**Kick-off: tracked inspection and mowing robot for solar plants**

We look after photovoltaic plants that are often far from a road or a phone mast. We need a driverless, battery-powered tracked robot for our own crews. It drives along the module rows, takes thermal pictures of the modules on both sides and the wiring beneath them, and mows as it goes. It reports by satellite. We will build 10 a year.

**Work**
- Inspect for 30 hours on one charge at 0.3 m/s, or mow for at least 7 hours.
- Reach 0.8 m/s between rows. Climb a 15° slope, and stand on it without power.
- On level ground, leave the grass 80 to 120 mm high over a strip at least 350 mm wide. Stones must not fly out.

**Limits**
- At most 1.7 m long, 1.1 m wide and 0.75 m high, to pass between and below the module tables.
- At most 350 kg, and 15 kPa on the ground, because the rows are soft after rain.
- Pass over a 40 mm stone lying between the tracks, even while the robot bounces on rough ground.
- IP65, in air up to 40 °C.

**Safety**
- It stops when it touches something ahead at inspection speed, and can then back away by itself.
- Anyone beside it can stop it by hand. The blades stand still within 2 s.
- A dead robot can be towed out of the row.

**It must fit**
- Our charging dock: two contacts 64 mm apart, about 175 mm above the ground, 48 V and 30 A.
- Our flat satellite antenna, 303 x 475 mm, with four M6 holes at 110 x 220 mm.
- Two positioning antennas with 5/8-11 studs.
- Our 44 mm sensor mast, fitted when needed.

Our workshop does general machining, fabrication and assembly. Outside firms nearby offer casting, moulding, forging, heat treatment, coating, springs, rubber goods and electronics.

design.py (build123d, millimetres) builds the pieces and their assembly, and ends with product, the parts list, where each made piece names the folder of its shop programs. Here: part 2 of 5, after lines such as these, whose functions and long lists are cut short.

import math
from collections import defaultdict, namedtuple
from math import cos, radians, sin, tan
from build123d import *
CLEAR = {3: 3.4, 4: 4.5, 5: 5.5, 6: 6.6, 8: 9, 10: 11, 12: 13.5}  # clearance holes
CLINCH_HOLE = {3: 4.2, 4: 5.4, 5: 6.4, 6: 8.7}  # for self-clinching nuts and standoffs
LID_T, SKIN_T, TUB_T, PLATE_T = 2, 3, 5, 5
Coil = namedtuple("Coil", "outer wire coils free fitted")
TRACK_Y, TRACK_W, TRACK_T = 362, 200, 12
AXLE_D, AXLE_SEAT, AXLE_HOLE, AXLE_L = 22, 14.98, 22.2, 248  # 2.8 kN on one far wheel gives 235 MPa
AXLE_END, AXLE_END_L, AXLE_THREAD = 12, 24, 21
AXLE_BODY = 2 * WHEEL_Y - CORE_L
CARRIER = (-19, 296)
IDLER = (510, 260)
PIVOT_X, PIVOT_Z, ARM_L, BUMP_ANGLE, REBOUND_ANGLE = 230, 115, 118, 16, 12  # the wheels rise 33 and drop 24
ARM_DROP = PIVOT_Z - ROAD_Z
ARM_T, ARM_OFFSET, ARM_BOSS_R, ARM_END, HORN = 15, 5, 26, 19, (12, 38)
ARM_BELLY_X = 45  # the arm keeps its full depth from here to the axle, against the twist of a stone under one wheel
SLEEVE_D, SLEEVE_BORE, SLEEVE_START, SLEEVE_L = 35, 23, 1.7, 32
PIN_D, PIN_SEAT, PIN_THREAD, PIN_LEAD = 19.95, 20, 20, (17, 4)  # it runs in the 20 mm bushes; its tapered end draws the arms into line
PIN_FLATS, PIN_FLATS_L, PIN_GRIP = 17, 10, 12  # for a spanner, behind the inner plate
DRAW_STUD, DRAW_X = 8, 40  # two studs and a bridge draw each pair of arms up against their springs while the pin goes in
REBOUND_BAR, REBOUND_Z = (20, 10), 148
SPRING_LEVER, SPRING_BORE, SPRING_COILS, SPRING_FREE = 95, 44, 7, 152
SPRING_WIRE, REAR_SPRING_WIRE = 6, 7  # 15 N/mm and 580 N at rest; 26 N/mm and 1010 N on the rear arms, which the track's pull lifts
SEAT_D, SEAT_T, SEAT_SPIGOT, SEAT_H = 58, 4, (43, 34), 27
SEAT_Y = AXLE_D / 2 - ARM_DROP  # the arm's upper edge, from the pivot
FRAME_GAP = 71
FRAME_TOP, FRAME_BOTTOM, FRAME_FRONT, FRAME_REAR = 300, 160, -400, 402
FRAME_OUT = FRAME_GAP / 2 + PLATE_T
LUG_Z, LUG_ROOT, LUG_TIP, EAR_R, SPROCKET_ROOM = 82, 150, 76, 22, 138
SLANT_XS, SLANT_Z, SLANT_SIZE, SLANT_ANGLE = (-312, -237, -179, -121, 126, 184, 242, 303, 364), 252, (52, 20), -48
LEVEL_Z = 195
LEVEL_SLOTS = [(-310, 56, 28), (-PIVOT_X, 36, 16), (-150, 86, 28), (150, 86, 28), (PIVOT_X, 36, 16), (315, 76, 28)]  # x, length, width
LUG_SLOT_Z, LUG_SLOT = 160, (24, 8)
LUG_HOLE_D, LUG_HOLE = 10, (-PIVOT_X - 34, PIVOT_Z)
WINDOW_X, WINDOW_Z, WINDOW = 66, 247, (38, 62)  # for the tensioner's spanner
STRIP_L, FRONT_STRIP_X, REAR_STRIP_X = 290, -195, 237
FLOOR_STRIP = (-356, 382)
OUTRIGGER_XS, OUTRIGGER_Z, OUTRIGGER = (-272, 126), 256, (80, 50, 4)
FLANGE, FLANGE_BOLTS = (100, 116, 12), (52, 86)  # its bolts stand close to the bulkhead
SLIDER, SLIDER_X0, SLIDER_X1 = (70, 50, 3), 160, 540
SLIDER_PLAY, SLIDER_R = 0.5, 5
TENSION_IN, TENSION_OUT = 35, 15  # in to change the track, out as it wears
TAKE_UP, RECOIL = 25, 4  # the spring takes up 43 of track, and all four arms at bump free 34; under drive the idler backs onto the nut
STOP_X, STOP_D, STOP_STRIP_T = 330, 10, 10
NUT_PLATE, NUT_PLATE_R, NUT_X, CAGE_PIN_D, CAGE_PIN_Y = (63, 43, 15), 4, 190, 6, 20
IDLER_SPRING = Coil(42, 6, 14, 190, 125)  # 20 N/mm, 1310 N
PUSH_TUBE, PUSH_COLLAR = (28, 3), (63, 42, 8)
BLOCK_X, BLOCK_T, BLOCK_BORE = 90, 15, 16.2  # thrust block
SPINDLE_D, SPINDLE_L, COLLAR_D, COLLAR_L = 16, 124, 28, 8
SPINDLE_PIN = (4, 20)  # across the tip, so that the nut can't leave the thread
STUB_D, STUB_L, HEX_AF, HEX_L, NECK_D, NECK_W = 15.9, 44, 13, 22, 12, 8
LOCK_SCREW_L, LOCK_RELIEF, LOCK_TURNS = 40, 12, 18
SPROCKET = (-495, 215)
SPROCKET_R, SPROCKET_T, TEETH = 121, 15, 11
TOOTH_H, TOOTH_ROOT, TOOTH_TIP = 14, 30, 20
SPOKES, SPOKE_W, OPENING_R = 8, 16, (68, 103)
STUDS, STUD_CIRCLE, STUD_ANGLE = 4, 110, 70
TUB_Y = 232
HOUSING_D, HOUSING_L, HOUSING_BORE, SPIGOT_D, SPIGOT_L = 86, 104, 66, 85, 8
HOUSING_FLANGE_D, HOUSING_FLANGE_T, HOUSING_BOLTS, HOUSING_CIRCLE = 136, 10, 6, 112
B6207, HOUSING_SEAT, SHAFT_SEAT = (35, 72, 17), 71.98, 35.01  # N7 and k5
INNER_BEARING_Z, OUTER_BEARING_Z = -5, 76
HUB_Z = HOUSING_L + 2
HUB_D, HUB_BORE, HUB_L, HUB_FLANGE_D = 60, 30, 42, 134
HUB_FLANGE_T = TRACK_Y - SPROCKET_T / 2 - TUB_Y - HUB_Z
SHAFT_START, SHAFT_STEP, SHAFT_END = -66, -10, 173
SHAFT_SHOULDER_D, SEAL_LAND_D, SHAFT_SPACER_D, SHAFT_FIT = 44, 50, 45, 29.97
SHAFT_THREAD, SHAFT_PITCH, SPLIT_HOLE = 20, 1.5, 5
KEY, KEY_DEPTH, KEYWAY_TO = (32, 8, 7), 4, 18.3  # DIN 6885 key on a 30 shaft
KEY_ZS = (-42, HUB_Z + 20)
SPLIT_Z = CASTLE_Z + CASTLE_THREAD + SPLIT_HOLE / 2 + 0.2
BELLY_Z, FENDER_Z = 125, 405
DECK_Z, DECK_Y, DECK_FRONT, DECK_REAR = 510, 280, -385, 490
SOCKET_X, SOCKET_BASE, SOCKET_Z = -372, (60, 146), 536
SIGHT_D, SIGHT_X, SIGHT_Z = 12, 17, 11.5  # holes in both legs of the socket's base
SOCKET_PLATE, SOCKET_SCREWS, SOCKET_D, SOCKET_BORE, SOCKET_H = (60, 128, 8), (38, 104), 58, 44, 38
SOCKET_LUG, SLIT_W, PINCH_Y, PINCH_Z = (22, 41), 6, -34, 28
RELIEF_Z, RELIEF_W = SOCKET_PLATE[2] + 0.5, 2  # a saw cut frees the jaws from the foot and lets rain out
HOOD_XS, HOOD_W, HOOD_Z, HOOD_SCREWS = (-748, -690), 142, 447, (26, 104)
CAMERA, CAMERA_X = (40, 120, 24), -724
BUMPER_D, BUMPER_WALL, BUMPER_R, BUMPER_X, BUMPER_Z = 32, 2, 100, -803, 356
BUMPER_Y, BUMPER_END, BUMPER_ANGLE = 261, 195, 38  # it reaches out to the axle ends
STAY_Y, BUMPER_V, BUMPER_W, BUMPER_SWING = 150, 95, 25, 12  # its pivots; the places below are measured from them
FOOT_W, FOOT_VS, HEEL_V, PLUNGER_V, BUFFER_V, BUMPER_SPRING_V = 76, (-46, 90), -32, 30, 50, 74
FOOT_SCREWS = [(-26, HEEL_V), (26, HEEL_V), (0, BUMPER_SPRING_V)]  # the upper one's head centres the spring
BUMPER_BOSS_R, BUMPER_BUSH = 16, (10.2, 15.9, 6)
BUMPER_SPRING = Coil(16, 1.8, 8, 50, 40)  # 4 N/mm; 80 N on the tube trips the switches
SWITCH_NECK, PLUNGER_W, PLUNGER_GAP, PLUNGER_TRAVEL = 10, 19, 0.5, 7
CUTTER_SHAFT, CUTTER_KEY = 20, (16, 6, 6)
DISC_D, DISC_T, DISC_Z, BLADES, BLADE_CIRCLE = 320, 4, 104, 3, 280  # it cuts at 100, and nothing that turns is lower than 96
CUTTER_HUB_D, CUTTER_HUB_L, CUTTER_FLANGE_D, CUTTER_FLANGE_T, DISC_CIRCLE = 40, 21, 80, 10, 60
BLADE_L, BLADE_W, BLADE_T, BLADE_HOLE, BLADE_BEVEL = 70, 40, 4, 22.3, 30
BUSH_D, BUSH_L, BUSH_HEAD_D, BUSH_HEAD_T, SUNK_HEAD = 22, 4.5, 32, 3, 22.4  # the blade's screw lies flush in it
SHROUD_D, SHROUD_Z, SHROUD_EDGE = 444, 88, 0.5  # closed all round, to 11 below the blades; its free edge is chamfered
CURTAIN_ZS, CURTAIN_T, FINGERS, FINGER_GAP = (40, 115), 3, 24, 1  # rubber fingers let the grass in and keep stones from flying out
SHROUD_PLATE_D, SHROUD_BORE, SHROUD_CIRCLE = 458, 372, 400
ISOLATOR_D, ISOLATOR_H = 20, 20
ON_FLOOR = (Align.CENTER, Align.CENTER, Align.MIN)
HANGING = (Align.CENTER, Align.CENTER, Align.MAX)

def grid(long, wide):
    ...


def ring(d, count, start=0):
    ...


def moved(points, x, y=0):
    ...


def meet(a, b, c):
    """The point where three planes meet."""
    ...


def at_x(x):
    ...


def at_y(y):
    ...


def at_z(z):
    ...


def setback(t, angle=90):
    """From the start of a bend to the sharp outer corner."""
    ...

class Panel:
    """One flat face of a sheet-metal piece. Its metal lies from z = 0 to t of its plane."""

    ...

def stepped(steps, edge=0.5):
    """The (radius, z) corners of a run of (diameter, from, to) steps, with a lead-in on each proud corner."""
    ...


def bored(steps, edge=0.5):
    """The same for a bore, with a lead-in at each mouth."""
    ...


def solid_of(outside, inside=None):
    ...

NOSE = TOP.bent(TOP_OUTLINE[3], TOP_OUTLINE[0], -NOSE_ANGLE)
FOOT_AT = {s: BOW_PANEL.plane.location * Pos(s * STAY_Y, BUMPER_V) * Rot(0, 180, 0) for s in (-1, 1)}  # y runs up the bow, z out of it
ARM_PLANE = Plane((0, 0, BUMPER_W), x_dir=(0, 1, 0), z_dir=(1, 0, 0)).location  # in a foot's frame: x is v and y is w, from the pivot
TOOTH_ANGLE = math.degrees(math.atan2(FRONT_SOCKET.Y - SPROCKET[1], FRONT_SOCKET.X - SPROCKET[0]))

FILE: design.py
def make_socket_base():
    top = Panel(at_z(SOCKET_Z - DECK_Z - LID_T), LID_T)
    outline, deep = grid(SOCKET_BASE[0], SOCKET_BASE[1] - 2 * setback(LID_T)), SOCKET_Z - DECK_Z - setback(LID_T)
    with BuildPart() as base:
        top.plate(outline)
        top.holes(CLINCH_HOLE[5], grid(*SOCKET_SCREWS))
        for a, b in (outline[:2], outline[2:]):
            leg = top.bent(a, b, -90)
            leg.flange(deep)
            leg.holes(SIGHT_D, [(-SIGHT_X, deep - SIGHT_Z), (SIGHT_X, deep - SIGHT_Z), (0, deep)])
    return base.part


def socket_collar():
    """The outline of the mast socket's ring with its clamping lug."""
    with BuildSketch() as collar:
        Circle(SOCKET_D / 2)
        Rectangle(*SOCKET_LUG, align=(Align.CENTER, Align.MAX))
        fillet(collar.vertices().filter_by(lambda v: v.Y > 1 - SOCKET_LUG[1] and abs(abs(v.X) - SOCKET_LUG[0] / 2) < 0.01), 6.5)
    return collar.sketch


def make_mast_socket():
    with BuildPart() as socket:
        with BuildSketch():
            RectangleRounded(*SOCKET_PLATE[:2], 6)
        extrude(amount=SOCKET_PLATE[2])
        extrude(socket_collar(), SOCKET_H)
        with Locations((0, 0, SOCKET_H)):
            Hole(SOCKET_BORE / 2, SOCKET_H - SOCKET_PLATE[2])
        with Locations((0, 0, RELIEF_Z)):
            Box(SOCKET_D, SOCKET_LUG[1], RELIEF_W, align=(Align.CENTER, Align.MAX, Align.MIN), mode=Mode.SUBTRACT)
            Box(SLIT_W, SOCKET_LUG[1], SOCKET_H, align=(Align.CENTER, Align.MAX, Align.MIN), mode=Mode.SUBTRACT)
        with GridLocations(*SOCKET_SCREWS, 2, 2):
            Hole(CLEAR[5] / 2)
        with Locations(Pos(-SOCKET_LUG[0] / 2, PINCH_Y, PINCH_Z) * Rot(0, -90, 0)):
            Hole(5 / 2, SOCKET_LUG[0])  # tapped M5 in the far jaw
            Hole(CLEAR[5] / 2, SOCKET_LUG[0] / 2)
    return socket.part


def make_camera_hood():
    top, y = Panel(at_z(HOOD_Z - LID_T), LID_T), HOOD_W / 2 - setback(LID_T)
    outline = [(HOOD_XS[0], -y), (HOOD_XS[1], -y), (HOOD_XS[1], y), (HOOD_XS[0], y)]
    feet = [meet(NOSE.top, at_y(0), at_x(x + 9)) for x in HOOD_XS]
    with BuildPart() as hood:
        top.plate(outline)
        top.holes(CLEAR[4], moved(grid(*HOOD_SCREWS), CAMERA_X))
        for edge, ends in ((outline[:2], feet), (outline[2:], feet[::-1])):
            leg = top.bent(*edge, -90)
            leg.flange(0, *ends)
            leg.holes(16, [Vector(CAMERA_X - 4, 0, HOOD_Z - 20)])
            leg.holes(12, [feet[0] * 0.35 + feet[1] * 0.65])
    return hood.part


# ---------------------------------------------------------------- bumper

def bumper_path():
    reach = BUMPER_R * tan(radians(BUMPER_ANGLE / 2))
    end = (BUMPER_END + reach) * sin(radians(BUMPER_ANGLE)), BUMPER_Y + reach + (BUMPER_END + reach) * cos(radians(BUMPER_ANGLE))
    return [(end[0], -end[1]), (0, -BUMPER_Y - reach), (0, BUMPER_Y + reach), end]


def make_bumper_tube():
    with BuildPart() as tube:
        with BuildLine():
            path = FilletPolyline(*bumper_path(), radius=BUMPER_R)
        with BuildSketch(Plane(path @ 0, z_dir=path % 0)):
            Circle(BUMPER_D / 2)
            Circle(BUMPER_D / 2 - BUMPER_WALL, mode=Mode.SUBTRACT)
        sweep(path=path)
    return tube.part


def make_bumper_arm():
    tube = ((FOOT_AT[1] * ARM_PLANE).inverse() * Pos(BUMPER_X, STAY_Y, BUMPER_Z)).position
    foot, pad, swing = PLATE_T - BUMPER_W, PLUNGER_W + PLUNGER_GAP - BUMPER_W, radians(BUMPER_SWING)
    buffer, seat = (foot + BUFFER_V * sin(swing)) / cos(swing), foot + BUMPER_SPRING.fitted
    with BuildPart() as arm:
        with BuildSketch():
            Circle(BUMPER_BOSS_R)
            Polygon((HEEL_V - 4, foot + 8), (HEEL_V - 4, foot), (HEEL_V + 4, foot), (0, pad),  # the heel rests on the foot
                    (BUFFER_V - 10, pad), (BUFFER_V - 6, buffer), (BUFFER_V, buffer),  # the pad for the switch, and the buffer that ends the swing
                    (BUMPER_SPRING_V - 13, seat), (BUMPER_SPRING_V + 16, seat), (tube.X, tube.Y - 14), (tube.X, tube.Y), (tube.X - 8, tube.Y + 12),
                    (BUMPER_SPRING_V - 14, seat + 36), (-10, 12), align=None)
            with Locations((BUMPER_SPRING_V, seat)):  # a tongue in the spring
                Rectangle(9, 16)
            with Locations((tube.X, tube.Y)):
                Circle(BUMPER_D / 2, mode=Mode.SUBTRACT)
        extrude(amount=PLATE_T / 2, both=True)
        Hole(BUMPER_BUSH[1] / 2 + 0.1)
    return arm.part


def make_bumper_foot():
    with BuildPart() as foot:
        with BuildSketch():
            with Locations((0, sum(FOOT_VS) / 2)):
                RectangleRounded(FOOT_W, FOOT_VS[1] - FOOT_VS[0], 6)
        extrude(amount=PLATE_T)
        with Locations(*FOOT_SCREWS):
            Hole(CLEAR[6] / 2)
        with Locations((0, PLUNGER_V)):
            Hole(23 / 2)  # round the switch's nut
    return foot.part


def make_bumper_ear():
    foot = PLATE_T - BUMPER_W
    with BuildPart() as ear:
        with BuildSketch():
            Circle(BUMPER_BOSS_R - 2)
            Polygon((-26, foot), (BUMPER_BOSS_R - 2, foot), (BUMPER_BOSS_R - 2, 0), (-11, 8), align=None)
        extrude(amount=PLATE_T / 2, both=True)
        Hole(10.3 / 2)
    return ear.part


BUMPER_BUSH_PROFILE = stepped([(BUMPER_BUSH[1], -BUMPER_BUSH[2] / 2, BUMPER_BUSH[2] / 2)], 0.3), [(BUMPER_BUSH[0] / 2, way * BUMPER_BUSH[2] / 2) for way in (-1, 1)]


def make_bumper_bush():
    with BuildPart() as bush:
        solid_of(*BUMPER_BUSH_PROFILE)
    return bush.part


def coil_spring(coil):
    with BuildPart() as spring:
        Cylinder(coil.outer / 2, coil.fitted, align=ON_FLOOR)
        Hole(coil.outer / 2 - coil.wire)
    return spring.part


def make_bumper_spring():
    return coil_spring(BUMPER_SPRING)


# ---------------------------------------------------------------- side frames

def side_plate(outer):
    rear = [(FRAME_REAR - 17, FRAME_BOTTOM), (FRAME_REAR, FRAME_BOTTOM + 55), (FRAME_REAR, FRAME_TOP - 22), (FRAME_REAR - 26, FRAME_TOP)]
    lugs = [(x + dx, z) for x in (-PIVOT_X, PIVOT_X) for dx, z in ((-LUG_ROOT / 2, FRAME_BOTTOM), (-LUG_TIP / 2, LUG_Z), (LUG_TIP / 2, LUG_Z), (LUG_ROOT / 2, FRAME_BOTTOM))]
    slants = [x for x in SLANT_XS if outer or all(abs(x - at) > OUTRIGGER[0] / 2 + 25 for at in OUTRIGGER_XS)]
    with BuildPart() as plate:
        with BuildSketch() as outline:
            Polygon((FRAME_FRONT, FRAME_BOTTOM), *lugs, *rear, (FRAME_FRONT, FRAME_TOP), align=None)
            with Locations(CARRIER):
                Circle(EAR_R)
            with Locations(SPROCKET):
                Circle(SPROCKET_ROOM, mode=Mode.SUBTRACT)
            fillet(outline.vertices(), 6)
            with Locations(*[(x, SLANT_Z) for x in slants]):
                SlotOverall(*SLANT_SIZE, rotation=SLANT_ANGLE, mode=Mode.SUBTRACT)
            for x, long, wide in LEVEL_SLOTS:
                with Locations((x, LEVEL_Z)):
                    SlotOverall(long, wide, mode=Mode.SUBTRACT)
            with Locations((-PIVOT_X, LUG_SLOT_Z), (PIVOT_X, LUG_SLOT_Z)):
                SlotOverall(*LUG_SLOT, mode=Mode.SUBTRACT)
            if outer:
                with Locations((WINDOW_X, WINDOW_Z)):
                    RectangleRounded(*WINDOW, 5, mode=Mode.SUBTRACT)
        extrude(amount=PLATE_T / 2, both=True)
        with Locations(CARRIER):
            Hole(AXLE_HOLE / 2)
        with Locations((-PIVOT_X, PIVOT_Z), (PIVOT_X, PIVOT_Z)):
            Hole((10.3 if outer else PIN_SEAT) / 2)
        with Locations(LUG_HOLE):
            Hole(LUG_HOLE_D / 2)
        if outer:
            with Locations((BLOCK_X + BLOCK_T / 2, IDLER[1])):
                Hole(CLEAR[6] / 2)
    return plate.part


def make_outer_side_plate():
    return side_plate(True)


def make_inner_side_plate():
    return side_plate(False)


def strip(x0, x1, t=PLATE_T, thread_d=0, tapped=()):
    with BuildPart() as flat:
        with Locations(((x0 + x1) / 2, 0)):
            Box(x1 - x0, FRAME_GAP, t, align=ON_FLOOR)
        if tapped:
            with Locations(*tapped):
                Hole(thread_d / 2)
    return flat.part


def make_frame_strip():
    return strip(-STRIP_L / 2, STRIP_L / 2)


def make_stop_strip():
    return strip(-STRIP_L / 2, STRIP_L / 2, STOP_STRIP_T, STOP_D, [(STOP_X - REAR_STRIP_X, 0)])


def make_floor_strip():
    return strip(*FLOOR_STRIP, PLATE_T, DRAW_STUD, [(x + way * DRAW_X, 0) for x in (-PIVOT_X, PIVOT_X) for way in (-1, 1)])


GUIDE_HALF = SLIDER[1] / 2 + SLIDER_PLAY
STRIP_Z = IDLER[1] - GUIDE_HALF - PLATE_T  # the floor strip's underside
SPRING_L = STRIP_Z - PIVOT_Z - SEAT_Y - 2 * SEAT_T
ARM_SPRING, REAR_SPRING = (Coil(SPRING_BORE + 2 * wire, wire, SPRING_COILS, SPRING_FREE, SPRING_L) for wire in (SPRING_WIRE, REAR_SPRING_WIRE))
OUTRIGGER_L = TRACK_Y - FRAME_OUT - TUB_Y - FLANGE[2]


def make_thrust_block():
    with BuildPart() as block:
        Box(FRAME_GAP, 2 * GUIDE_HALF, BLOCK_T, align=ON_FLOOR)
        Hole(BLOCK_BORE / 2)
        with Locations(Pos(FRAME_GAP / 2, 0, BLOCK_T / 2) * Rot(0, 90, 0)):
            Hole(6 / 2, FRAME_GAP / 2)  # tapped M6 for the lock screw
            Hole(CLEAR[6] / 2, LOCK_RELIEF)
    return block.part


def box_tube(wide, high, wall, length):
    with BuildSketch() as section:
        RectangleRounded(wide, high, SLIDER_R)
        RectangleRounded(wide - 2 * wall, high - 2 * wall, SLIDER_R - wall, mode=Mode.SUBTRACT)
    extrude(section.sketch, length)


def make_outrigger_tube():
    with BuildPart() as tube:
        box_tube(*OUTRIGGER, OUTRIGGER_L)
    return tube.part


def make_outrigger_flange():
    with BuildPart() as flange:
        with BuildSketch():
            RectangleRounded(*FLANGE[:2], 8)
        extrude(amount=FLANGE[2])
        Hole(15)  # vent
        with GridLocations(*FLANGE_BOLTS, 2, 2):
            Hole(10 / 2)  # tapped M10
    return flange.part


STOP_SLOT = (STOP_X - TENSION_OUT - TAKE_UP - STOP_D / 2 - SLIDER_X0, STOP_X + TENSION_IN + STOP_D / 2 - SLIDER_X0)  # its ends, along the slider
CAGE_PIN_X = NUT_X + NUT_PLATE[2] / 2
CAGE_SLOT = (CAGE_PIN_X - TAKE_UP - CAGE_PIN_D / 2 - SLIDER_X0, CAGE_PIN_X + RECOIL + CAGE_PIN_D - SLIDER_X0)
IDLER_SPRING_X = NUT_X + NUT_PLATE[2]
PUSH_XS = IDLER_SPRING_X + RECOIL, IDLER[0] - AXLE_D / 2


def make_slider_tube():
    with BuildPart() as tube:
        box_tube(*SLIDER, SLIDER_X1 - SLIDER_X0)
        with Locations(Pos(0, 0, IDLER[0] - SLIDER_X0) * Rot(0, 90, 0)):
            Hole(AXLE_HOLE / 2)
        with BuildSketch(Plane((0, SLIDER[1] / 2, sum(STOP_SLOT) / 2), x_dir=(0, 0, 1), z_dir=(0, 1, 0))):
            SlotOverall(STOP_SLOT[1] - STOP_SLOT[0], CLEAR[STOP_D])
        extrude(amount=-SLIDER[2], mode=Mode.SUBTRACT)
        with BuildSketch(Plane((CAGE_PIN_Y, 0, sum(CAGE_SLOT) / 2), x_dir=(0, 0, 1), z_dir=(0, 1, 0))):
            SlotOverall(CAGE_SLOT[1] - CAGE_SLOT[0], CLEAR[CAGE_PIN_D])
        extrude(amount=SLIDER[1], both=True, mode=Mode.SUBTRACT)
    return tube.part


def make_slider_nut():
    with BuildPart() as nut:
        with BuildSketch():
            RectangleRounded(*NUT_PLATE[:2], NUT_PLATE_R)
        extrude(amount=NUT_PLATE[2])
        Hole(SPINDLE_D / 2)  # tapped M16
        with Locations(Pos(CAGE_PIN_Y, 0, NUT_PLATE[2] / 2) * Rot(90, 0, 0)):
            Hole(CAGE_PIN_D / 2)
    return nut.part


def make_idler_spring():
    return coil_spring(IDLER_SPRING)


def make_push_tube():
    with BuildPart() as tube:
        Cylinder(PUSH_TUBE[0] / 2, PUSH_XS[1] - PUSH_XS[0], align=ON_FLOOR)
        Hole(PUSH_TUBE[0] / 2 - PUSH_TUBE[1])
    return tube.part


def make_push_collar():
    with BuildPart() as collar:
        with BuildSketch():
            RectangleRounded(*PUSH_COLLAR[:2], NUT_PLATE_R)
        extrude(amount=PUSH_COLLAR[2])
        Hole(PUSH_TUBE[0] / 2 + 0.1)
    return collar.part


NECK_Z = -BLOCK_T / 2
SPINDLE_PIN_Z = NUT_X + NUT_PLATE[2] + TENSION_OUT + SPINDLE_PIN[0] / 2 - BLOCK_X - BLOCK_T
SPINDLE_PROFILE = stepped([(STUB_D, -STUB_L, 0), (COLLAR_D, 0, COLLAR_L), (SPINDLE_D, COLLAR_L, SPINDLE_L)], 1)


def make_tension_spindle():
    with BuildPart() as spindle:
        solid_of(SPINDLE_PROFILE)
        with BuildSketch(at_z(NECK_Z)):
            Circle(STUB_D / 2)
            Circle(NECK_D / 2, mode=Mode.SUBTRACT)
        extrude(amount=NECK_W / 2, both=True, mode=Mode.SUBTRACT)
        with BuildSketch(Plane.XY.offset(-STUB_L)):
            Circle(COLLAR_D / 2)
            RegularPolygon(HEX_AF / 2, 6, major_radius=False, mode=Mode.SUBTRACT)
        extrude(amount=HEX_L, mode=Mode.SUBTRACT)
        with Locations(Pos(0, 0, SPINDLE_PIN_Z) * Rot(0, 90, 0)):
            Hole(SPINDLE_PIN[0] / 2)
    return spindle.part


# ---------------------------------------------------------------- suspension and wheels

def make_swing_arm():
    end, belly, stop = ARM_L + ARM_END, -ARM_DROP - ARM_END, -REBOUND_BAR[0] / 2
    with BuildPart() as arm:
        with BuildSketch():
            Circle(ARM_BOSS_R)
            Polygon((0, -ARM_BOSS_R), (ARM_BELLY_X, belly), (end - 8, belly), (end, -ARM_DROP - 8), (end, SEAT_Y), (SPRING_LEVER - SEAT_D / 2 - 4, SEAT_Y), (ARM_BOSS_R / 2, ARM_BOSS_R * 0.8), align=None)
            with Locations(Rot(0, 0, REBOUND_ANGLE)):  # the horn meets the rebound bar
                Polygon((stop, 0), (stop, HORN[1]), (stop - HORN[0], HORN[1]), (-ARM_BOSS_R + 1, 0), align=None)
            with Locations((ARM_L, -ARM_DROP)):
                Circle(AXLE_HOLE / 2, mode=Mode.SUBTRACT)
                Rectangle(AXLE_HOLE, AXLE_D, align=(Align.CENTER, Align.MIN), mode=Mode.SUBTRACT)
        extrude(amount=ARM_T)
        Hole(SLEEVE_D / 2 + 0.1)
    return arm.part


SLEEVE_PROFILE = stepped([(SLEEVE_D, -SLEEVE_L / 2, SLEEVE_L / 2)]), bored([(SLEEVE_BORE, -SLEEVE_L / 2, SLEEVE_L / 2)])
SEAT_PROFILE = [(SEAT_D / 2, 0), *stepped([(SEAT_D, 0, SEAT_T)])[2:], (SEAT_SPIGOT[0] / 2, SEAT_T), (SEAT_SPIGOT[1] / 2, SEAT_H)]
PIN_END = -FRAME_OUT - PIN_GRIP
PIN_PROFILE = [*stepped([(PIN_D, PIN_END, 0)], 0.8)[:2], (PIN_D / 2, FRAME_GAP / 2 - PIN_LEAD[1]), (PIN_LEAD[0] / 2, FRAME_GAP / 2)]
AXLE_NECK = AXLE_L / 2 - AXLE_END_L
AXLE_PROFILE = stepped([(AXLE_END, -AXLE_L / 2, -AXLE_NECK), (AXLE_SEAT, -AXLE_NECK, -AXLE_BODY / 2), (AXLE_D, -AXLE_BODY / 2, AXLE_BODY / 2),
                        (AXLE_SEAT, AXLE_BODY / 2, AXLE_NECK), (AXLE_END, AXLE_NECK, AXLE_L / 2)], 0.8)


def make_spring_seat():
    with BuildPart() as seat:
        solid_of(SEAT_PROFILE)
        Hole(8 / 2)  # tapped M8 for the bump stop
    return seat.part


def make_arm_spring():
    return coil_spring(ARM_SPRING)


def make_rear_spring():
    return coil_spring(REAR_SPRING)


def make_rebound_bar():
    with BuildPart() as bar:
        Box(*REBOUND_BAR, FRAME_GAP)
    return bar.part


def make_arm_sleeve():
    with BuildPart() as sleeve:
        solid_of(*SLEEVE_PROFILE)
    return sleeve.part


def make_pivot_pin():
    with BuildPart() as pin:
        solid_of(PIN_PROFILE)
        with Locations((0, 0, FRAME_GAP / 2)):
            Hole(10 / 2, PIN_THREAD)  # tapped M10
        with Locations((0, 0, PIN_END)):
            with GridLocations(PIN_FLATS + PIN_D, 0, 2, 1):
                Box(PIN_D, PIN_D, PIN_FLATS_L, align=ON_FLOOR, mode=Mode.SUBTRACT)
    return pin.part


def make_axle():
    with BuildPart() as axle:
        solid_of(AXLE_PROFILE)
    return axle.part


def sector(r0, r1, count, spoke, corner):
    """The opening between two spokes, about the x axis."""
    with BuildSketch() as opening:
        Circle(r1)
        Circle(r0, mode=Mode.SUBTRACT)
        apex, half = spoke / 2 / sin(math.pi / count), tan(math.pi / count)
        Polygon((apex, 0), (apex + r1, -r1 * half), (apex + r1, r1 * half), align=None, mode=Mode.INTERSECT)
        fillet([v for v in opening.vertices() if abs(v.Y) > 1], corner)
    return opening.sketch


# ---------------------------------------------------------------- track drive

def make_sprocket():
    opening, root = sector(*OPENING_R, SPOKES, SPOKE_W, 5), SPROCKET_R - 2
    with BuildPart() as sprocket:
        with BuildSketch():
            Circle(SPROCKET_R)
            with PolarLocations(0, TEETH, TOOTH_ANGLE - STUD_ANGLE):
                Polygon((root, -TOOTH_ROOT / 2), (SPROCKET_R + TOOTH_H, -TOOTH_TIP / 2), (SPROCKET_R + TOOTH_H, TOOTH_TIP / 2), (root, TOOTH_ROOT / 2), align=None)
            with PolarLocations(0, SPOKES, 180 / SPOKES):
                add(opening, mode=Mode.SUBTRACT)
        extrude(amount=SPROCKET_T / 2, both=True)
        Hole(HUB_D / 2 + 0.2)
        with PolarLocations(STUD_CIRCLE / 2, STUDS):
            Hole(CLEAR[12] / 2)
    return sprocket.part


HUB_PROFILE = stepped([(HUB_FLANGE_D, 0, HUB_FLANGE_T), (HUB_D, HUB_FLANGE_T, HUB_L)], 1), bored([(HUB_BORE, 0, HUB_L)])
INNER_SEAT_END, OUTER_SEAT_END = INNER_BEARING_Z + B6207[2], OUTER_BEARING_Z + B6207[2]
HOUSING_PROFILE = (stepped([(SPIGOT_D, -SPIGOT_L, 0), (HOUSING_FLANGE_D, 0, HOUSING_FLANGE_T), (HOUSING_D, HOUSING_FLANGE_T, HOUSING_L)], 1),
                   bored([(HOUSING_SEAT, -SPIGOT_L, INNER_SEAT_END), (HOUSING_BORE, INNER_SEAT_END, OUTER_BEARING_Z), (HOUSING_SEAT, OUTER_BEARING_Z, HOUSING_L)], 1))
SHAFT_SPACER_PROFILE = stepped([(SHAFT_SPACER_D, INNER_SEAT_END, OUTER_BEARING_Z)]), [(B6207[0] / 2 + 0.1, INNER_SEAT_END), (B6207[0] / 2 + 0.1, OUTER_BEARING_Z)]
CIRCLIP_GROOVE = (33, INNER_BEARING_Z - 1.6, INNER_BEARING_Z)  # DIN 471, 35 x 1.5

SHAFT_STEPS = [(SHAFT_FIT, SHAFT_START, SHAFT_STEP), (SHAFT_SEAT, SHAFT_STEP, OUTER_SEAT_END), (SHAFT_SHOULDER_D, OUTER_SEAT_END, OUTER_SEAT_END + 2),
               (SEAL_LAND_D, OUTER_SEAT_END + 2, HUB_Z), (SHAFT_FIT, HUB_Z, HUB_Z + HUB_L - 2), (SHAFT_THREAD, HUB_Z + HUB_L - 2, SHAFT_END)]


def keyway(width, to, z0, z1):
    with Locations((0, 0, z0)):
        Box(to, width, z1 - z0, align=(Align.MIN, Align.CENTER, Align.MIN), mode=Mode.SUBTRACT)


def make_sprocket_hub():
    with BuildPart() as hub:
        solid_of(*HUB_PROFILE)
        keyway(KEY[1], KEYWAY_TO, 0, HUB_L)
        with PolarLocations(STUD_CIRCLE / 2, STUDS):
            Hole(12 / 2)  # tapped M12
    return hub.part


def make_bearing_housing():
    with BuildPart() as housing:
        solid_of(*HOUSING_PROFILE)
        with PolarLocations(HOUSING_CIRCLE / 2, HOUSING_BOLTS):
            Hole(CLEAR[8] / 2)
    return housing.part


def make_shaft_spacer():
    with BuildPart() as spacer:
        solid_of(*SHAFT_SPACER_PROFILE)
    return spacer.part


def key_seat(z, d=HUB_BORE, depth=KEY_DEPTH):
    """The floor of a keyseat, facing +x."""
    return Plane((d / 2 - depth, 0, z), x_dir=(0, 0, 1), z_dir=(1, 0, 0))


def make_drive_shaft():
    with BuildPart() as shaft:
        solid_of(stepped(SHAFT_STEPS, 1))
        with BuildSketch(at_z(CIRCLIP_GROOVE[1])):
            Circle(SHAFT_SHOULDER_D / 2)
            Circle(CIRCLIP_GROOVE[0] / 2, mode=Mode.SUBTRACT)
        extrude(amount=CIRCLIP_GROOVE[2] - CIRCLIP_GROOVE[1], mode=Mode.SUBTRACT)
        with BuildSketch(*map(key_seat, KEY_ZS)):
            SlotOverall(*KEY[:2])
        extrude(amount=KEY_DEPTH, mode=Mode.SUBTRACT)
        with Locations(Pos(0, 0, SPLIT_Z) * Rot(0, 90, 0)):
            Hole(SPLIT_HOLE / 2)
    return shaft.part


# ---------------------------------------------------------------- cutter

CUTTER_HUB_PROFILE = (stepped([(CUTTER_HUB_D, 0, DISC_T), (CUTTER_FLANGE_D, DISC_T, DISC_T + CUTTER_FLANGE_T), (CUTTER_HUB_D, DISC_T + CUTTER_FLANGE_T, CUTTER_HUB_L)]),
                      bored([(CUTTER_SHAFT, 0, CUTTER_HUB_L)]))
CUTTER_KEYWAY_TO = CUTTER_SHAFT / 2 + 2.8  # DIN 6885 key on a 20 shaft
BUSH_BACK = -BUSH_L - BUSH_HEAD_T
BUSH_PROFILE = ([(BUSH_HEAD_D / 2 - 2, BUSH_BACK), (BUSH_HEAD_D / 2, BUSH_BACK + 2), (BUSH_HEAD_D / 2, -BUSH_L), (BUSH_D / 2, -BUSH_L), (BUSH_D / 2, -0.3), (BUSH_D / 2 - 0.3, 0)],
                [(SUNK_HEAD / 2, BUSH_BACK), (10.2 / 2, BUSH_BACK + (SUNK_HEAD - 10.2) / 2), (10.2 / 2, 0)])
SHROUD_H = BELLY_Z - SKIN_T - SHROUD_Z


def make_cutter_hub():
    with BuildPart() as hub:
        solid_of(*CUTTER_HUB_PROFILE)
        keyway(CUTTER_KEY[1], CUTTER_KEYWAY_TO, 0, CUTTER_HUB_L)
        with PolarLocations(DISC_CIRCLE / 2, 4, 45):
            Hole(8 / 2)  # tapped M8
    return hub.part


def make_cutter_disc():
    with BuildPart() as disc:
        Cylinder(DISC_D / 2, DISC_T, align=ON_FLOOR)
        Hole(CUTTER_HUB_D / 2 + 0.1)
        with PolarLocations(DISC_CIRCLE / 2, 4, 45):
            Hole(CLEAR[8] / 2)
        with PolarLocations(BLADE_CIRCLE / 2, BLADES):
            Hole(10.3 / 2)
    return disc.part


def make_blade():
    with BuildPart() as blade:
        with BuildSketch():
            Circle(BLADE_W / 2)
            Rectangle(BLADE_L, BLADE_W, align=(Align.MIN, Align.CENTER))
        extrude(amount=BLADE_T)
        Hole(BLADE_HOLE / 2)
        with BuildSketch(Plane.YZ):  # the cutting edge leads as the disc turns clockwise, seen from above
            Polygon((-BLADE_W / 2, 0), (BLADE_T / tan(radians(BLADE_BEVEL)) - BLADE_W / 2, BLADE_T), (-BLADE_W / 2, BLADE_T), align=None)
        extrude(amount=BLADE_L, both=True, mode=Mode.SUBTRACT)
    return blade.part


def make_blade_bush():
    with BuildPart() as bush:
        solid_of(*BUSH_PROFILE)
    return bush.part


def make_shroud_plate():
    with BuildPart() as plate:
        Cylinder(SHROUD_PLATE_D / 2, SKIN_T, align=HANGING)
        Hole(SHROUD_BORE / 2)
        with PolarLocations(SHROUD_CIRCLE / 2, 6, 30):
            Hole(CLEAR[6] / 2)
    return plate.part


def make_shroud_ring():
    with BuildPart() as band:
        Cylinder(SHROUD_D / 2, SHROUD_H, align=ON_FLOOR)
        Hole(SHROUD_D / 2 - SKIN_T)
        chamfer(band.edges().group_by(Axis.Z)[0], SHROUD_EDGE)
    return band.part


CURTAIN_H, FINGER_L = CURTAIN_ZS[1] - CURTAIN_ZS[0], SHROUD_Z - CURTAIN_ZS[0]
CURTAIN_R = SHROUD_D / 2 - 0.3  # the band clamp presses it so far onto the ring


def make_shroud_curtain():
    with BuildPart() as curtain:
        Cylinder(CURTAIN_R + CURTAIN_T, CURTAIN_H, align=ON_FLOOR)
        Hole(CURTAIN_R)
        with PolarLocations(SHROUD_D / 2, FINGERS, 180 / FINGERS):
            Box(4 * CURTAIN_T, FINGER_GAP, FINGER_L, align=ON_FLOOR, mode=Mode.SUBTRACT)
    return curtain.part


# ---------------------------------------------------------------- bought: catalogue units

TOGGLE_LATCH_L = 60  # length shut, from the lever's tail to the bail's end
TOGGLE_LATCH_W = 20  # width over the bail
TOGGLE_LATCH_T = 1  # sheet thickness
TOGGLE_LATCH_XB = 22  # bail's outer end, from the lever's pivot
TOGGLE_LATCH_BAIL_T = 2.5  # bail's section, across; the wire's diameter
TOGGLE_LATCH_BAIL_H = 2.5  # bail's section, upright; the same as BAIL_T for a wire
TOGGLE_LATCH_ZP = 7  # lever's pivot above the base's back
TOGGLE_LATCH_ZB = 5  # middle of the bail above the base's back
TOGGLE_LATCH_RP = 5.5  # lever's height above its pivot
TOGGLE_LATCH_E = 6  # bail's pivot behind the lever's pivot
TOGGLE_LATCH_PIN = 3  # rivet diameter
TOGGLE_LATCH_BL = 33  # base's tail, from the lever's pivot
TOGGLE_LATCH_HX = [-10, -28]  # screw holes, from the lever's pivot
TOGGLE_LATCH_HOLE = 3.4  # screw hole
TOGGLE_LATCH_LOCK = 0  # padlock hole in the base's tongue; 0 for none
TOGGLE_LATCH_SPRING, TOGGLE_LATCH_SPRING_X = (5.6, 9), 12  # diameter and length, place; the two pull with 150 N when shut and 210 N at dead centre


def make_toggle_latch_base():
    lever = TOGGLE_LATCH_W - 2 * max(TOGGLE_LATCH_BAIL_T, TOGGLE_LATCH_BAIL_H / 1.4) - 2  # width over the lever
    wide = lever - 2 * TOGGLE_LATCH_T - 0.3
    ear = TOGGLE_LATCH_RP - TOGGLE_LATCH_T - 0.3
    with BuildPart() as base:
        with Locations(((ear - TOGGLE_LATCH_BL) / 2, 0, TOGGLE_LATCH_T / 2)):
            Box(TOGGLE_LATCH_BL + ear, wide, TOGGLE_LATCH_T)
        fillet(base.edges().filter_by(Axis.Z).group_by(Axis.X)[0], wide / 3)
        with BuildSketch(Plane.XZ):  # two ears, bent up, carry the pivot
            with Locations((0, TOGGLE_LATCH_ZP)):
                Circle(ear)
            with Locations((0, TOGGLE_LATCH_ZP / 2)):
                Rectangle(2 * ear, TOGGLE_LATCH_ZP)
        extrude(amount=wide / 2, both=True)
        with Locations((0, 0, TOGGLE_LATCH_T + 50)):
            Box(3 * ear, wide - 2 * TOGGLE_LATCH_T, 100, mode=Mode.SUBTRACT)
        with Locations(*[(x, 0, TOGGLE_LATCH_T) for x in TOGGLE_LATCH_HX]):
            Hole(TOGGLE_LATCH_HOLE / 2)
        with Locations(Location((0, 0, TOGGLE_LATCH_ZP), (90, 0, 0))):
            Cylinder(TOGGLE_LATCH_PIN / 2, lever + 1.4)  # the rivet
        for side in (-1, 1):
            with Locations(Location((0, side * (lever / 2 + 0.4), TOGGLE_LATCH_ZP), (90, 0, 0))):
                Cylinder(TOGGLE_LATCH_PIN * 0.8, 0.6)
        if TOGGLE_LATCH_LOCK:  # the tongue stands through the lever
            with BuildSketch(Plane.XZ):
                with Locations((sum(TOGGLE_LATCH_HX) / 2, TOGGLE_LATCH_ZP + TOGGLE_LATCH_RP + TOGGLE_LATCH_LOCK / 2 + 1)):
                    Circle(TOGGLE_LATCH_LOCK / 2 + 2)
                with Locations((sum(TOGGLE_LATCH_HX) / 2, (TOGGLE_LATCH_ZP + TOGGLE_LATCH_RP + TOGGLE_LATCH_LOCK / 2 + 1) / 2)):
                    Rectangle(TOGGLE_LATCH_LOCK + 4, TOGGLE_LATCH_ZP + TOGGLE_LATCH_RP + TOGGLE_LATCH_LOCK / 2 + 1)
                with Locations((sum(TOGGLE_LATCH_HX) / 2, TOGGLE_LATCH_ZP + TOGGLE_LATCH_RP + TOGGLE_LATCH_LOCK / 2 + 1)):
                    Circle(TOGGLE_LATCH_LOCK / 2, mode=Mode.SUBTRACT)
            extrude(amount=TOGGLE_LATCH_T / 2, both=True)
    return base.part


def make_toggle_latch_lever():
    wire = max(TOGGLE_LATCH_BAIL_T, TOGGLE_LATCH_BAIL_H / 1.4)
    wide = TOGGLE_LATCH_W - 2 * wire - 2
    top = TOGGLE_LATCH_ZP + TOGGLE_LATCH_RP
    tail = TOGGLE_LATCH_XB - TOGGLE_LATCH_L
    with BuildPart() as lever:
        with BuildSketch(Plane.XZ):  # the flanges, deep at the pivots
            with Locations((0, TOGGLE_LATCH_ZP)):
                Circle(TOGGLE_LATCH_RP)
            with Locations((-TOGGLE_LATCH_E, TOGGLE_LATCH_ZB)):
                Circle(wire / 2 + TOGGLE_LATCH_T)
            with Locations((0.72 * tail, top - TOGGLE_LATCH_T)):
                Circle(TOGGLE_LATCH_T)
            make_hull()
        extrude(amount=wide / 2, both=True)
        with Locations((tail / 2, 0, top - TOGGLE_LATCH_T - 50)):
            Box(4 * TOGGLE_LATCH_L, wide - 2 * TOGGLE_LATCH_T, 100, mode=Mode.SUBTRACT)
        with Locations((50, 0, top)):
            Box(100, wide - 2 * TOGGLE_LATCH_T, 4 * TOGGLE_LATCH_T, mode=Mode.SUBTRACT)
        with BuildSketch(Plane.XZ):  # the finger tab, bent up a little
            Polygon((0.7 * tail, top - TOGGLE_LATCH_T), (0.85 * tail, top - TOGGLE_LATCH_T), (tail, top + TOGGLE_LATCH_T), (tail, top + 2 * TOGGLE_LATCH_T), (0.85 * tail, top), (0.7 * tail, top), align=None)
        extrude(amount=wide / 2, both=True)
        fillet(lever.edges().filter_by(Axis.Z).group_by(Axis.X)[0], wide / 7)
        with Locations(Location((0, 0, TOGGLE_LATCH_ZP), (90, 0, 0))):
            Cylinder(TOGGLE_LATCH_PIN / 2 + 0.05, 2 * wide, mode=Mode.SUBTRACT)
        with Locations(Location((-TOGGLE_LATCH_E, 0, TOGGLE_LATCH_ZB), (90, 0, 0))):
            Cylinder(wire / 2 + 0.05, 2 * wide, mode=Mode.SUBTRACT)
        if TOGGLE_LATCH_LOCK:  # slot for the padlock's tongue
            near = sum(TOGGLE_LATCH_HX) / 2 + TOGGLE_LATCH_LOCK / 2 + 3.5
            far = -math.hypot(sum(TOGGLE_LATCH_HX) / 2, TOGGLE_LATCH_RP + TOGGLE_LATCH_LOCK / 2 + 1) - TOGGLE_LATCH_LOCK / 2 - 2.5
            with Locations(((near + far) / 2, 0, top)):
                Box(near - far, TOGGLE_LATCH_T + 1, 4 * TOGGLE_LATCH_T, mode=Mode.SUBTRACT)
    return lever.part


def make_toggle_latch_bail():
    wire = max(TOGGLE_LATCH_BAIL_T, TOGGLE_LATCH_BAIL_H / 1.4)
    y = (TOGGLE_LATCH_W - TOGGLE_LATCH_BAIL_T) / 2
    back = -TOGGLE_LATCH_E - wire / 2
    with BuildPart() as bail:
        with BuildLine():
            path = FilletPolyline((back, -y, TOGGLE_LATCH_ZB), (TOGGLE_LATCH_XB - TOGGLE_LATCH_BAIL_T / 2, -y, TOGGLE_LATCH_ZB), (TOGGLE_LATCH_XB - TOGGLE_LATCH_BAIL_T / 2, y, TOGGLE_LATCH_ZB), (back, y, TOGGLE_LATCH_ZB), radius=1.3 * wire)
        with BuildSketch(Plane((back, -y, TOGGLE_LATCH_ZB), x_dir=(0, 1, 0), z_dir=(1, 0, 0))):
            if TOGGLE_LATCH_BAIL_T == TOGGLE_LATCH_BAIL_H:
                Circle(TOGGLE_LATCH_BAIL_T / 2)
            else:
                Rectangle(TOGGLE_LATCH_BAIL_T, TOGGLE_LATCH_BAIL_H)
        sweep(path=path)
        for side in (-1, 1):  # the ends turn in, through the lever's flanges
            with Locations(Location((-TOGGLE_LATCH_E, side * (TOGGLE_LATCH_W / 2 - wire - 1 - TOGGLE_LATCH_T + y) / 2, TOGGLE_LATCH_ZB), (90, 0, 0))):
                Cylinder(wire / 2, y - (TOGGLE_LATCH_W / 2 - wire - 1 - TOGGLE_LATCH_T))
            with Locations(Location((TOGGLE_LATCH_SPRING_X, side * y, TOGGLE_LATCH_ZB), (0, 90, 0))):  # each leg pulls through a spring
                Cylinder(TOGGLE_LATCH_SPRING[0] / 2, TOGGLE_LATCH_SPRING[1])
    return bail.part


CATCH_W = 20  # width
CATCH_T = 2  # sheet thickness; its hook bears 370 N
CATCH_LONG = 15  # behind the bearing line
CATCH_HOOK = 10  # hook's width; goes inside the bail
CATCH_HX = 10  # screw holes behind the bearing line
CATCH_PITCH = 11  # between the two screw holes
CATCH_SLOT = 6.4  # their length, which sets the latch


def make_catch_plate():
    t, r = CATCH_T, TOGGLE_LATCH_BAIL_T / 2
    with BuildPart() as plate:
        Box(CATCH_LONG, CATCH_W, t, align=(Align.MIN, Align.CENTER, Align.MIN))
        fillet(plate.edges().filter_by(Axis.Z), 1.5 * t)
        with BuildSketch(Plane.XZ):  # the hook curls over the bail and holds it down
            with Locations((r, TOGGLE_LATCH_ZB)):
                Circle(r + t)
                Circle(r, mode=Mode.SUBTRACT)
                Rectangle(r + t, r + t, align=(Align.MAX, Align.MIN), mode=Mode.INTERSECT)
            with Locations((r, TOGGLE_LATCH_ZB + r)):
                Rectangle(0.6 * r, t, align=(Align.MIN, Align.MIN))
            Rectangle(t, TOGGLE_LATCH_ZB, align=(Align.MAX, Align.MIN))
        extrude(amount=CATCH_HOOK / 2, both=True)
        with BuildSketch():
            with Locations(*[(CATCH_HX, y * CATCH_PITCH / 2) for y in (-1, 1)]):
                SlotOverall(CATCH_SLOT, CLEAR[3])
        extrude(amount=t, mode=Mode.SUBTRACT)
    return plate.part


EMERGENCY_STOP_D = 22  # threaded body in the hole
EMERGENCY_STOP_COLLAR = 29.5  # collar diameter
EMERGENCY_STOP_COLLAR_H = 11  # collar height
EMERGENCY_STOP_HEAD = 30  # mushroom head diameter
EMERGENCY_STOP_HEAD_H = 19  # head height
EMERGENCY_STOP_RISE = 39  # head's top above the panel, without a key
EMERGENCY_STOP_TRAVEL = 5  # travel to the latch
EMERGENCY_STOP_KEY_D = 0  # lock barrel in the head, 0 for twist release
EMERGENCY_STOP_PANEL = 2  # panel thickness that it is drawn for
EMERGENCY_STOP_MAX_PANEL = 5  # thickest panel
EMERGENCY_STOP_NUT = 29  # fixing ring diameter
EMERGENCY_STOP_NUT_H = 6  # fixing ring height
EMERGENCY_STOP_DEEP = 47  # depth behind the panel's front, without solder tabs
EMERGENCY_STOP_BLOCK_W = 10  # width of one contact block
EMERGENCY_STOP_BLOCK_L = 38  # length of the contact blocks
EMERGENCY_STOP_BLOCKS = 2  # contact blocks side by side
EMERGENCY_STOP_SCREW = 5.5  # head of a terminal screw, turned from behind (0: solder tabs)
EMERGENCY_STOP_TERM_W = 0  # solder tab's width (0: screw terminals)
EMERGENCY_STOP_TERM_T = 0  # solder tab's thickness
EMERGENCY_STOP_TERM_L = 0  # solder tab's length


def make_emergency_stop_body():
    with BuildPart() as body:
        Cylinder(EMERGENCY_STOP_COLLAR / 2, EMERGENCY_STOP_COLLAR_H, align=(Align.CENTER, Align.CENTER, Align.MIN))
        fillet(body.edges().group_by(Axis.Z)[-1], 1.2)
        Cylinder(EMERGENCY_STOP_D / 2, EMERGENCY_STOP_MAX_PANEL + EMERGENCY_STOP_NUT_H + 2, rotation=(180, 0, 0), align=(Align.CENTER, Align.CENTER, Align.MIN))
        with Locations((0, 0, EMERGENCY_STOP_COLLAR_H)):
            Cylinder(0.41 * EMERGENCY_STOP_D + 0.15, 2 * EMERGENCY_STOP_TRAVEL + 2, mode=Mode.SUBTRACT)  # the head's stem slides here
    return body.part


def make_emergency_stop_head():
    with BuildPart() as head:
        with Locations((0, 0, EMERGENCY_STOP_RISE - EMERGENCY_STOP_HEAD_H / 2)):
            Cylinder(EMERGENCY_STOP_HEAD / 2, EMERGENCY_STOP_HEAD_H)
        fillet(head.edges().group_by(Axis.Z)[-1], 0.5 * EMERGENCY_STOP_HEAD_H)
        fillet(head.edges().group_by(Axis.Z)[0], 1.5)
        with Locations((0, 0, EMERGENCY_STOP_COLLAR_H - 0.8)):
            Cylinder(0.41 * EMERGENCY_STOP_D, EMERGENCY_STOP_RISE - EMERGENCY_STOP_COLLAR_H - 2, align=(Align.CENTER, Align.CENTER, Align.MIN))
        if EMERGENCY_STOP_KEY_D:
            with Locations((0, 0, EMERGENCY_STOP_RISE - 1)):
                Cylinder(EMERGENCY_STOP_KEY_D / 2, 5, align=(Align.CENTER, Align.CENTER, Align.MIN))
            with Locations((0, 0, EMERGENCY_STOP_RISE + 4)):
                Box(2, 0.55 * EMERGENCY_STOP_KEY_D, 6, mode=Mode.SUBTRACT)  # keyway
        else:
            with BuildSketch(Plane.XY.offset(EMERGENCY_STOP_RISE)):  # arrows that show the way to turn
                for a in (0, 120, 240):
                    SlotArc(CenterArc((0, 0), 0.19 * EMERGENCY_STOP_HEAD, a, 60), 0.035 * EMERGENCY_STOP_HEAD)
                    with Locations(Location((0.19 * EMERGENCY_STOP_HEAD * math.cos(math.radians(a)), 0.19 * EMERGENCY_STOP_HEAD * math.sin(math.radians(a)), 0), (0, 0, a + 30))):
                        RegularPolygon(0.07 * EMERGENCY_STOP_HEAD, 3)
            extrude(amount=-0.7, mode=Mode.SUBTRACT)
    return head.part


def make_emergency_stop_nut():
    with BuildPart() as nut:
        with Locations((0, 0, -EMERGENCY_STOP_PANEL - EMERGENCY_STOP_NUT_H / 2)):
            Cylinder(EMERGENCY_STOP_NUT / 2, EMERGENCY_STOP_NUT_H)
            with PolarLocations(EMERGENCY_STOP_NUT / 2, 12):
                Cylinder(0.05 * EMERGENCY_STOP_NUT, EMERGENCY_STOP_NUT_H, mode=Mode.SUBTRACT)
            Cylinder(EMERGENCY_STOP_D / 2, EMERGENCY_STOP_NUT_H, mode=Mode.SUBTRACT)
    return nut.part


def make_emergency_stop_contacts():
    top = -EMERGENCY_STOP_MAX_PANEL - EMERGENCY_STOP_NUT_H - 2
    with BuildPart() as contacts:
        with Locations((0, 0, top - 3)):
            Box(EMERGENCY_STOP_COLLAR, EMERGENCY_STOP_COLLAR, 6)  # coupling on the body's end
        fillet(contacts.edges().filter_by(Axis.Z), 2)
        with Locations((0, 0, (top - 6 - EMERGENCY_STOP_DEEP) / 2)):
            with GridLocations(EMERGENCY_STOP_BLOCK_W, 0, EMERGENCY_STOP_BLOCKS, 1):
                Box(EMERGENCY_STOP_BLOCK_W - 0.3, EMERGENCY_STOP_BLOCK_L, EMERGENCY_STOP_DEEP + top - 6)
        if EMERGENCY_STOP_SCREW:
            with GridLocations(EMERGENCY_STOP_BLOCK_W, EMERGENCY_STOP_BLOCK_L, EMERGENCY_STOP_BLOCKS, 2):
                with Locations((0, 0, 8 - EMERGENCY_STOP_DEEP)):
                    Box(4.5, 12, 4.5, mode=Mode.SUBTRACT)  # the wire goes in at the block's end
            with GridLocations(EMERGENCY_STOP_BLOCK_W, EMERGENCY_STOP_BLOCK_L - 10, EMERGENCY_STOP_BLOCKS, 2):
                with Locations((0, 0, -EMERGENCY_STOP_DEEP)):
                    Cylinder(EMERGENCY_STOP_SCREW / 2 + 0.5, 6, mode=Mode.SUBTRACT)
                with Locations((0, 0, 2.2 - EMERGENCY_STOP_DEEP)):
                    Cylinder(EMERGENCY_STOP_SCREW / 2, 2.4)  # terminal screw, sunk
                with Locations((0, 0, 1 - EMERGENCY_STOP_DEEP)):
                    Box(EMERGENCY_STOP_SCREW, 1, 1.6, mode=Mode.SUBTRACT)
        else:
            with Locations((0, 0, -EMERGENCY_STOP_DEEP - EMERGENCY_STOP_TERM_L / 2)):
                with GridLocations(EMERGENCY_STOP_BLOCK_W, EMERGENCY_STOP_BLOCK_L - 1.6 * EMERGENCY_STOP_TERM_W, EMERGENCY_STOP_BLOCKS, 2):
                    Box(EMERGENCY_STOP_TERM_W, EMERGENCY_STOP_TERM_T, EMERGENCY_STOP_TERM_L)
    return contacts.part


SHAFT_SEAL_D = 50  # shaft diameter
SHAFT_SEAL_OD = 72  # outer diameter, of the housing's bore
SHAFT_SEAL_W = 8  # width
SHAFT_SEAL_DUST = 1  # dust lips: 0 for type A, 1 for type AS


def make_shaft_seal_seal():
    r, h, w = SHAFT_SEAL_D / 2, (SHAFT_SEAL_OD - SHAFT_SEAL_D) / 2, SHAFT_SEAL_W  # h is the room between shaft and housing
    ring = [(0.93, 0), (1, 0.1), (1, 0.9), (0.93, 1), (0.76, 1), (0.72, 0.95), (0.72, 0.28)]
    # the lip touches the shaft at 0.72 of the width: steep (45 deg) on the oil side, shallow (25 deg) on the air side
    lip = [(0.3, 0.28), (0.25, 0.42), (0.3, 0.56), (0.3, 0.76), (0.36, 0.8), (0.36, 0.88), (0.3, 0.95), (0.23, 0.95), (0, 0.72), (0.205, 0.28), (0.22, 0)]
    with BuildPart() as seal:
        with BuildSketch(Plane.XZ):
            with BuildLine():
                Polyline(*[(r + a * h, b * w) for a, b in ring], *[(r + a * w, b * w) for a, b in lip], close=True)
            make_face()
            with Locations((r + 0.34 * w, 0.66 * w)):
                Circle(0.07 * w)  # the garter spring, in its groove, a little to the air side of the edge
            if SHAFT_SEAL_DUST:
                with BuildLine():
                    Polyline(*[(r + a * w, b * w) for a, b in [(0.25, 0.02), (0.25, 0.2), (0, 0.1), (0, 0.04)]], close=True)
                make_face()
        revolve(axis=Axis.Z)
    return seal.part


FLANGED_BUSH_BORE = 20  # shaft diameter
FLANGED_BUSH_OD = 23  # housing bore
FLANGED_BUSH_L = 16.5  # length in all, flange included
FLANGED_BUSH_FLANGE = 30  # flange diameter
FLANGED_BUSH_T = 1.5  # flange thickness
FLANGED_BUSH_CH = 1.2  # length of the lead-in outside


def make_flanged_bush_bush():
    with BuildPart() as bush:
        with Locations((0, 0, FLANGED_BUSH_T - FLANGED_BUSH_L)):
            Cylinder(FLANGED_BUSH_OD / 2, FLANGED_BUSH_L, align=(Align.CENTER, Align.CENTER, Align.MIN))
        chamfer(bush.edges().filter_by(GeomType.CIRCLE).sort_by(Axis.Z)[0], FLANGED_BUSH_CH, FLANGED_BUSH_CH * math.tan(math.radians(30)), reference=bush.faces().filter_by(GeomType.CYLINDER)[0])
        Cylinder(FLANGED_BUSH_FLANGE / 2, FLANGED_BUSH_T, align=(Align.CENTER, Align.CENTER, Align.MIN))
        Cylinder(FLANGED_BUSH_BORE / 2, 3 * FLANGED_BUSH_L, mode=Mode.SUBTRACT)
        rims = bush.edges().filter_by(GeomType.CIRCLE)
        chamfer(rims.group_by(Axis.Z)[-1].sort_by(SortBy.RADIUS)[0], 0.3 * FLANGED_BUSH_T)
    return bush.part


ISOLATOR_THREAD = 6  # thread, major diameter
ISOLATOR_PLATE = 2  # thickness of the plates
ISOLATOR_LOW_STUD = [18]  # stud below the lower plate, none in kind C
ISOLATOR_LOW_NUT = []  # depth of the tapped hole in the lower plate, none in kinds A and B
ISOLATOR_TOP_STUD = []  # stud above the upper plate, none in kinds B and C
ISOLATOR_TOP_NUT = [6]  # depth of the tapped hole in the upper plate, none in kind A


def isolator_helper(studs, nuts):
    low = (Align.CENTER, Align.CENTER, Align.MIN)
    with BuildPart() as plate:
        Cylinder(ISOLATOR_D / 2 - 0.3, ISOLATOR_PLATE, align=low)
        for length in studs:
            with Locations((0, 0, -length)):
                Cylinder(ISOLATOR_THREAD / 2, length + 0.1, align=low)
            chamfer(plate.faces().sort_by(Axis.Z)[0].edges(), 0.12 * ISOLATOR_THREAD)
        for depth in nuts:  # a closed bush, riveted in the plate and buried in the rubber
            Cylinder(0.78 * ISOLATOR_THREAD, depth + 1, align=low)
            Cylinder(ISOLATOR_THREAD / 2, depth, align=low, mode=Mode.SUBTRACT)
    return plate.part


def make_isolator_lower_plate():
    return isolator_helper(ISOLATOR_LOW_STUD, ISOLATOR_LOW_NUT)


def make_isolator_rubber_body():
    with BuildPart() as rubber:
        with Locations((0, 0, ISOLATOR_H / 2)):
            Cylinder(ISOLATOR_D / 2, ISOLATOR_H - 2 * ISOLATOR_PLATE)
        for depth in ISOLATOR_LOW_NUT:
            Cylinder(0.78 * ISOLATOR_THREAD + 0.02, 2 * depth + 2.04, mode=Mode.SUBTRACT)
        for depth in ISOLATOR_TOP_NUT:
            with Locations((0, 0, ISOLATOR_H)):
                Cylinder(0.78 * ISOLATOR_THREAD + 0.02, 2 * depth + 2.04, mode=Mode.SUBTRACT)
    return rubber.part


def make_isolator_upper_plate():
    with BuildPart() as plate:
        with Locations(Location((0, 0, ISOLATOR_H), (180, 0, 0))):
            add(isolator_helper(ISOLATOR_TOP_STUD, ISOLATOR_TOP_NUT))
    return plate.part


EXTERNAL_CIRCLIP_T = 1.5  # ring thickness
EXTERNAL_CIRCLIP_LUG = 5.6  # height of the lugs, across the ring
EXTERNAL_CIRCLIP_B = 3.9  # ring's width opposite the gap
EXTERNAL_CIRCLIP_HOLE = 2.5  # plier holes
EXTERNAL_CIRCLIP_WIDE = 5.0  # width of a lug, along the ring
EXTERNAL_CIRCLIP_GROOVE = 33  # groove diameter
EXTERNAL_CIRCLIP_GAP = 5.0  # gap between the lugs, fitted


def make_external_circlip_ring():
    inner = EXTERNAL_CIRCLIP_GROOVE / 2  # it sits on the groove's floor
    across = EXTERNAL_CIRCLIP_GAP / 2 + EXTERNAL_CIRCLIP_WIDE / 2  # from the middle to a plier hole
    with BuildPart() as ring:
        with BuildSketch() as flat:
            with Locations((0, 0.2 * EXTERNAL_CIRCLIP_B)):
                Circle(inner + 0.8 * EXTERNAL_CIRCLIP_B)  # off centre: the ring thins towards its lugs
            with Locations((-across, -0.6 * inner), (across, -0.6 * inner)):
                Rectangle(EXTERNAL_CIRCLIP_WIDE, inner + EXTERNAL_CIRCLIP_LUG, align=(Align.CENTER, Align.MAX))
            Circle(inner + EXTERNAL_CIRCLIP_LUG, mode=Mode.INTERSECT)
            Circle(inner, mode=Mode.SUBTRACT)
            Rectangle(EXTERNAL_CIRCLIP_GAP, inner + 2 * EXTERNAL_CIRCLIP_LUG, align=(Align.CENTER, Align.MAX), mode=Mode.SUBTRACT)
            fillet(flat.vertices(), 0.15 * EXTERNAL_CIRCLIP_B)
            down = math.sqrt((inner + EXTERNAL_CIRCLIP_LUG - EXTERNAL_CIRCLIP_HOLE) ** 2 - across**2)
            with Locations((-across, -down), (across, -down)):
                Circle(EXTERNAL_CIRCLIP_HOLE / 2, mode=Mode.SUBTRACT)  # for the pliers
        extrude(amount=EXTERNAL_CIRCLIP_T)
    return ring.part


SPLIT_PIN_D = 4.5  # diameter over both legs
SPLIT_PIN_L = 40  # length from the eye's foot to the end of the short leg
SPLIT_PIN_C = 9  # width of the eye
SPLIT_PIN_B = 10  # height of the eye
SPLIT_PIN_A = 4  # the long leg beyond the short one
SPLIT_PIN_PIN = 24.8  # straight length, through the slots of the nut
SPLIT_PIN_OPEN = 60  # angle by which each leg is bent


def make_split_pin_pin():
    gap = 0.01 * SPLIT_PIN_D  # half the play between the legs
    r = (SPLIT_PIN_C - SPLIT_PIN_D) / 2 + gap  # inside of the eye
    h = SPLIT_PIN_B - SPLIT_PIN_C / 2  # its centre
    r_foot = (h * h + gap * gap - r * r) / (2 * (r - gap))
    x, z = (r_foot + gap) * r / (r_foot + r), r_foot * h / (r_foot + r)
    with BuildPart() as pin:
        for side, length in ((1, SPLIT_PIN_L + SPLIT_PIN_A), (-1, SPLIT_PIN_L)):
            with BuildSketch() as section:  # half-round wire, the flat inside
                Circle(SPLIT_PIN_D / 2)
                with Locations((side * (gap - SPLIT_PIN_D), 0)):
                    Rectangle(2 * SPLIT_PIN_D, 2 * SPLIT_PIN_D, mode=Mode.SUBTRACT)
            bend, turn = SPLIT_PIN_D, math.radians(SPLIT_PIN_OPEN)
            x_bent, z_bent = side * (gap + bend - bend * math.cos(turn)), -SPLIT_PIN_PIN - bend * math.sin(turn)
            tail = length - SPLIT_PIN_PIN - bend * turn
            with BuildLine(Plane.XZ) as leg:
                Line((side * gap, 0), (side * gap, -SPLIT_PIN_PIN))
                TangentArc((side * gap, -SPLIT_PIN_PIN), (x_bent, z_bent), tangent=(0, -1))
                Line((x_bent, z_bent), (x_bent + side * tail * math.sin(turn), z_bent - tail * math.cos(turn)))
            sweep(section.sketch, path=leg.line)
        with BuildLine(Plane.XZ) as eye_line:
            foot = TangentArc((-gap, 0), (-x, z), tangent=(0, 1))
            eye = TangentArc((-x, z), (x, z), tangent=foot % 1)
            TangentArc((x, z), (gap, 0), tangent=eye % 1)
        sweep(section.sketch, path=eye_line.line)
    return pin.part


Brake = namedtuple("Brake", "d length circle screw sleeve flange disc plate bore key keyway hub hub_length")
TRACK_BRAKE = Brake(87, 42.3, 72, 4, 8, 6, 6, 5, 14, 5, 2.3, 24, 18)
CUTTER_BRAKE = Brake(103, 49.8, 90, 5, 9, 7, 7, 6, 19, 6, 2.8, 30, 20)
BRAKE_GAP = 0.2  # air gap when braked
RELEASE_Z, RELEASE_L, RELEASE_ANGLE = 36, 115, 15  # the hand release of a track brake


def brake_bars(brake, d, low, high):
    """Upright round bars where the three screws pass."""
    with BuildPart() as bars:
        with Locations(*[(*p, low) for p in ring(brake.circle, 3, 90)]):
            Cylinder(d / 2, high - low, align=ON_FLOOR)
    return bars.part


def brake_leads(brake):
    """Where the leads come out."""
    return Pos(0, -brake.d / 2, brake.flange + brake.disc + brake.plate + 8) * Rot(90, 0, 0)
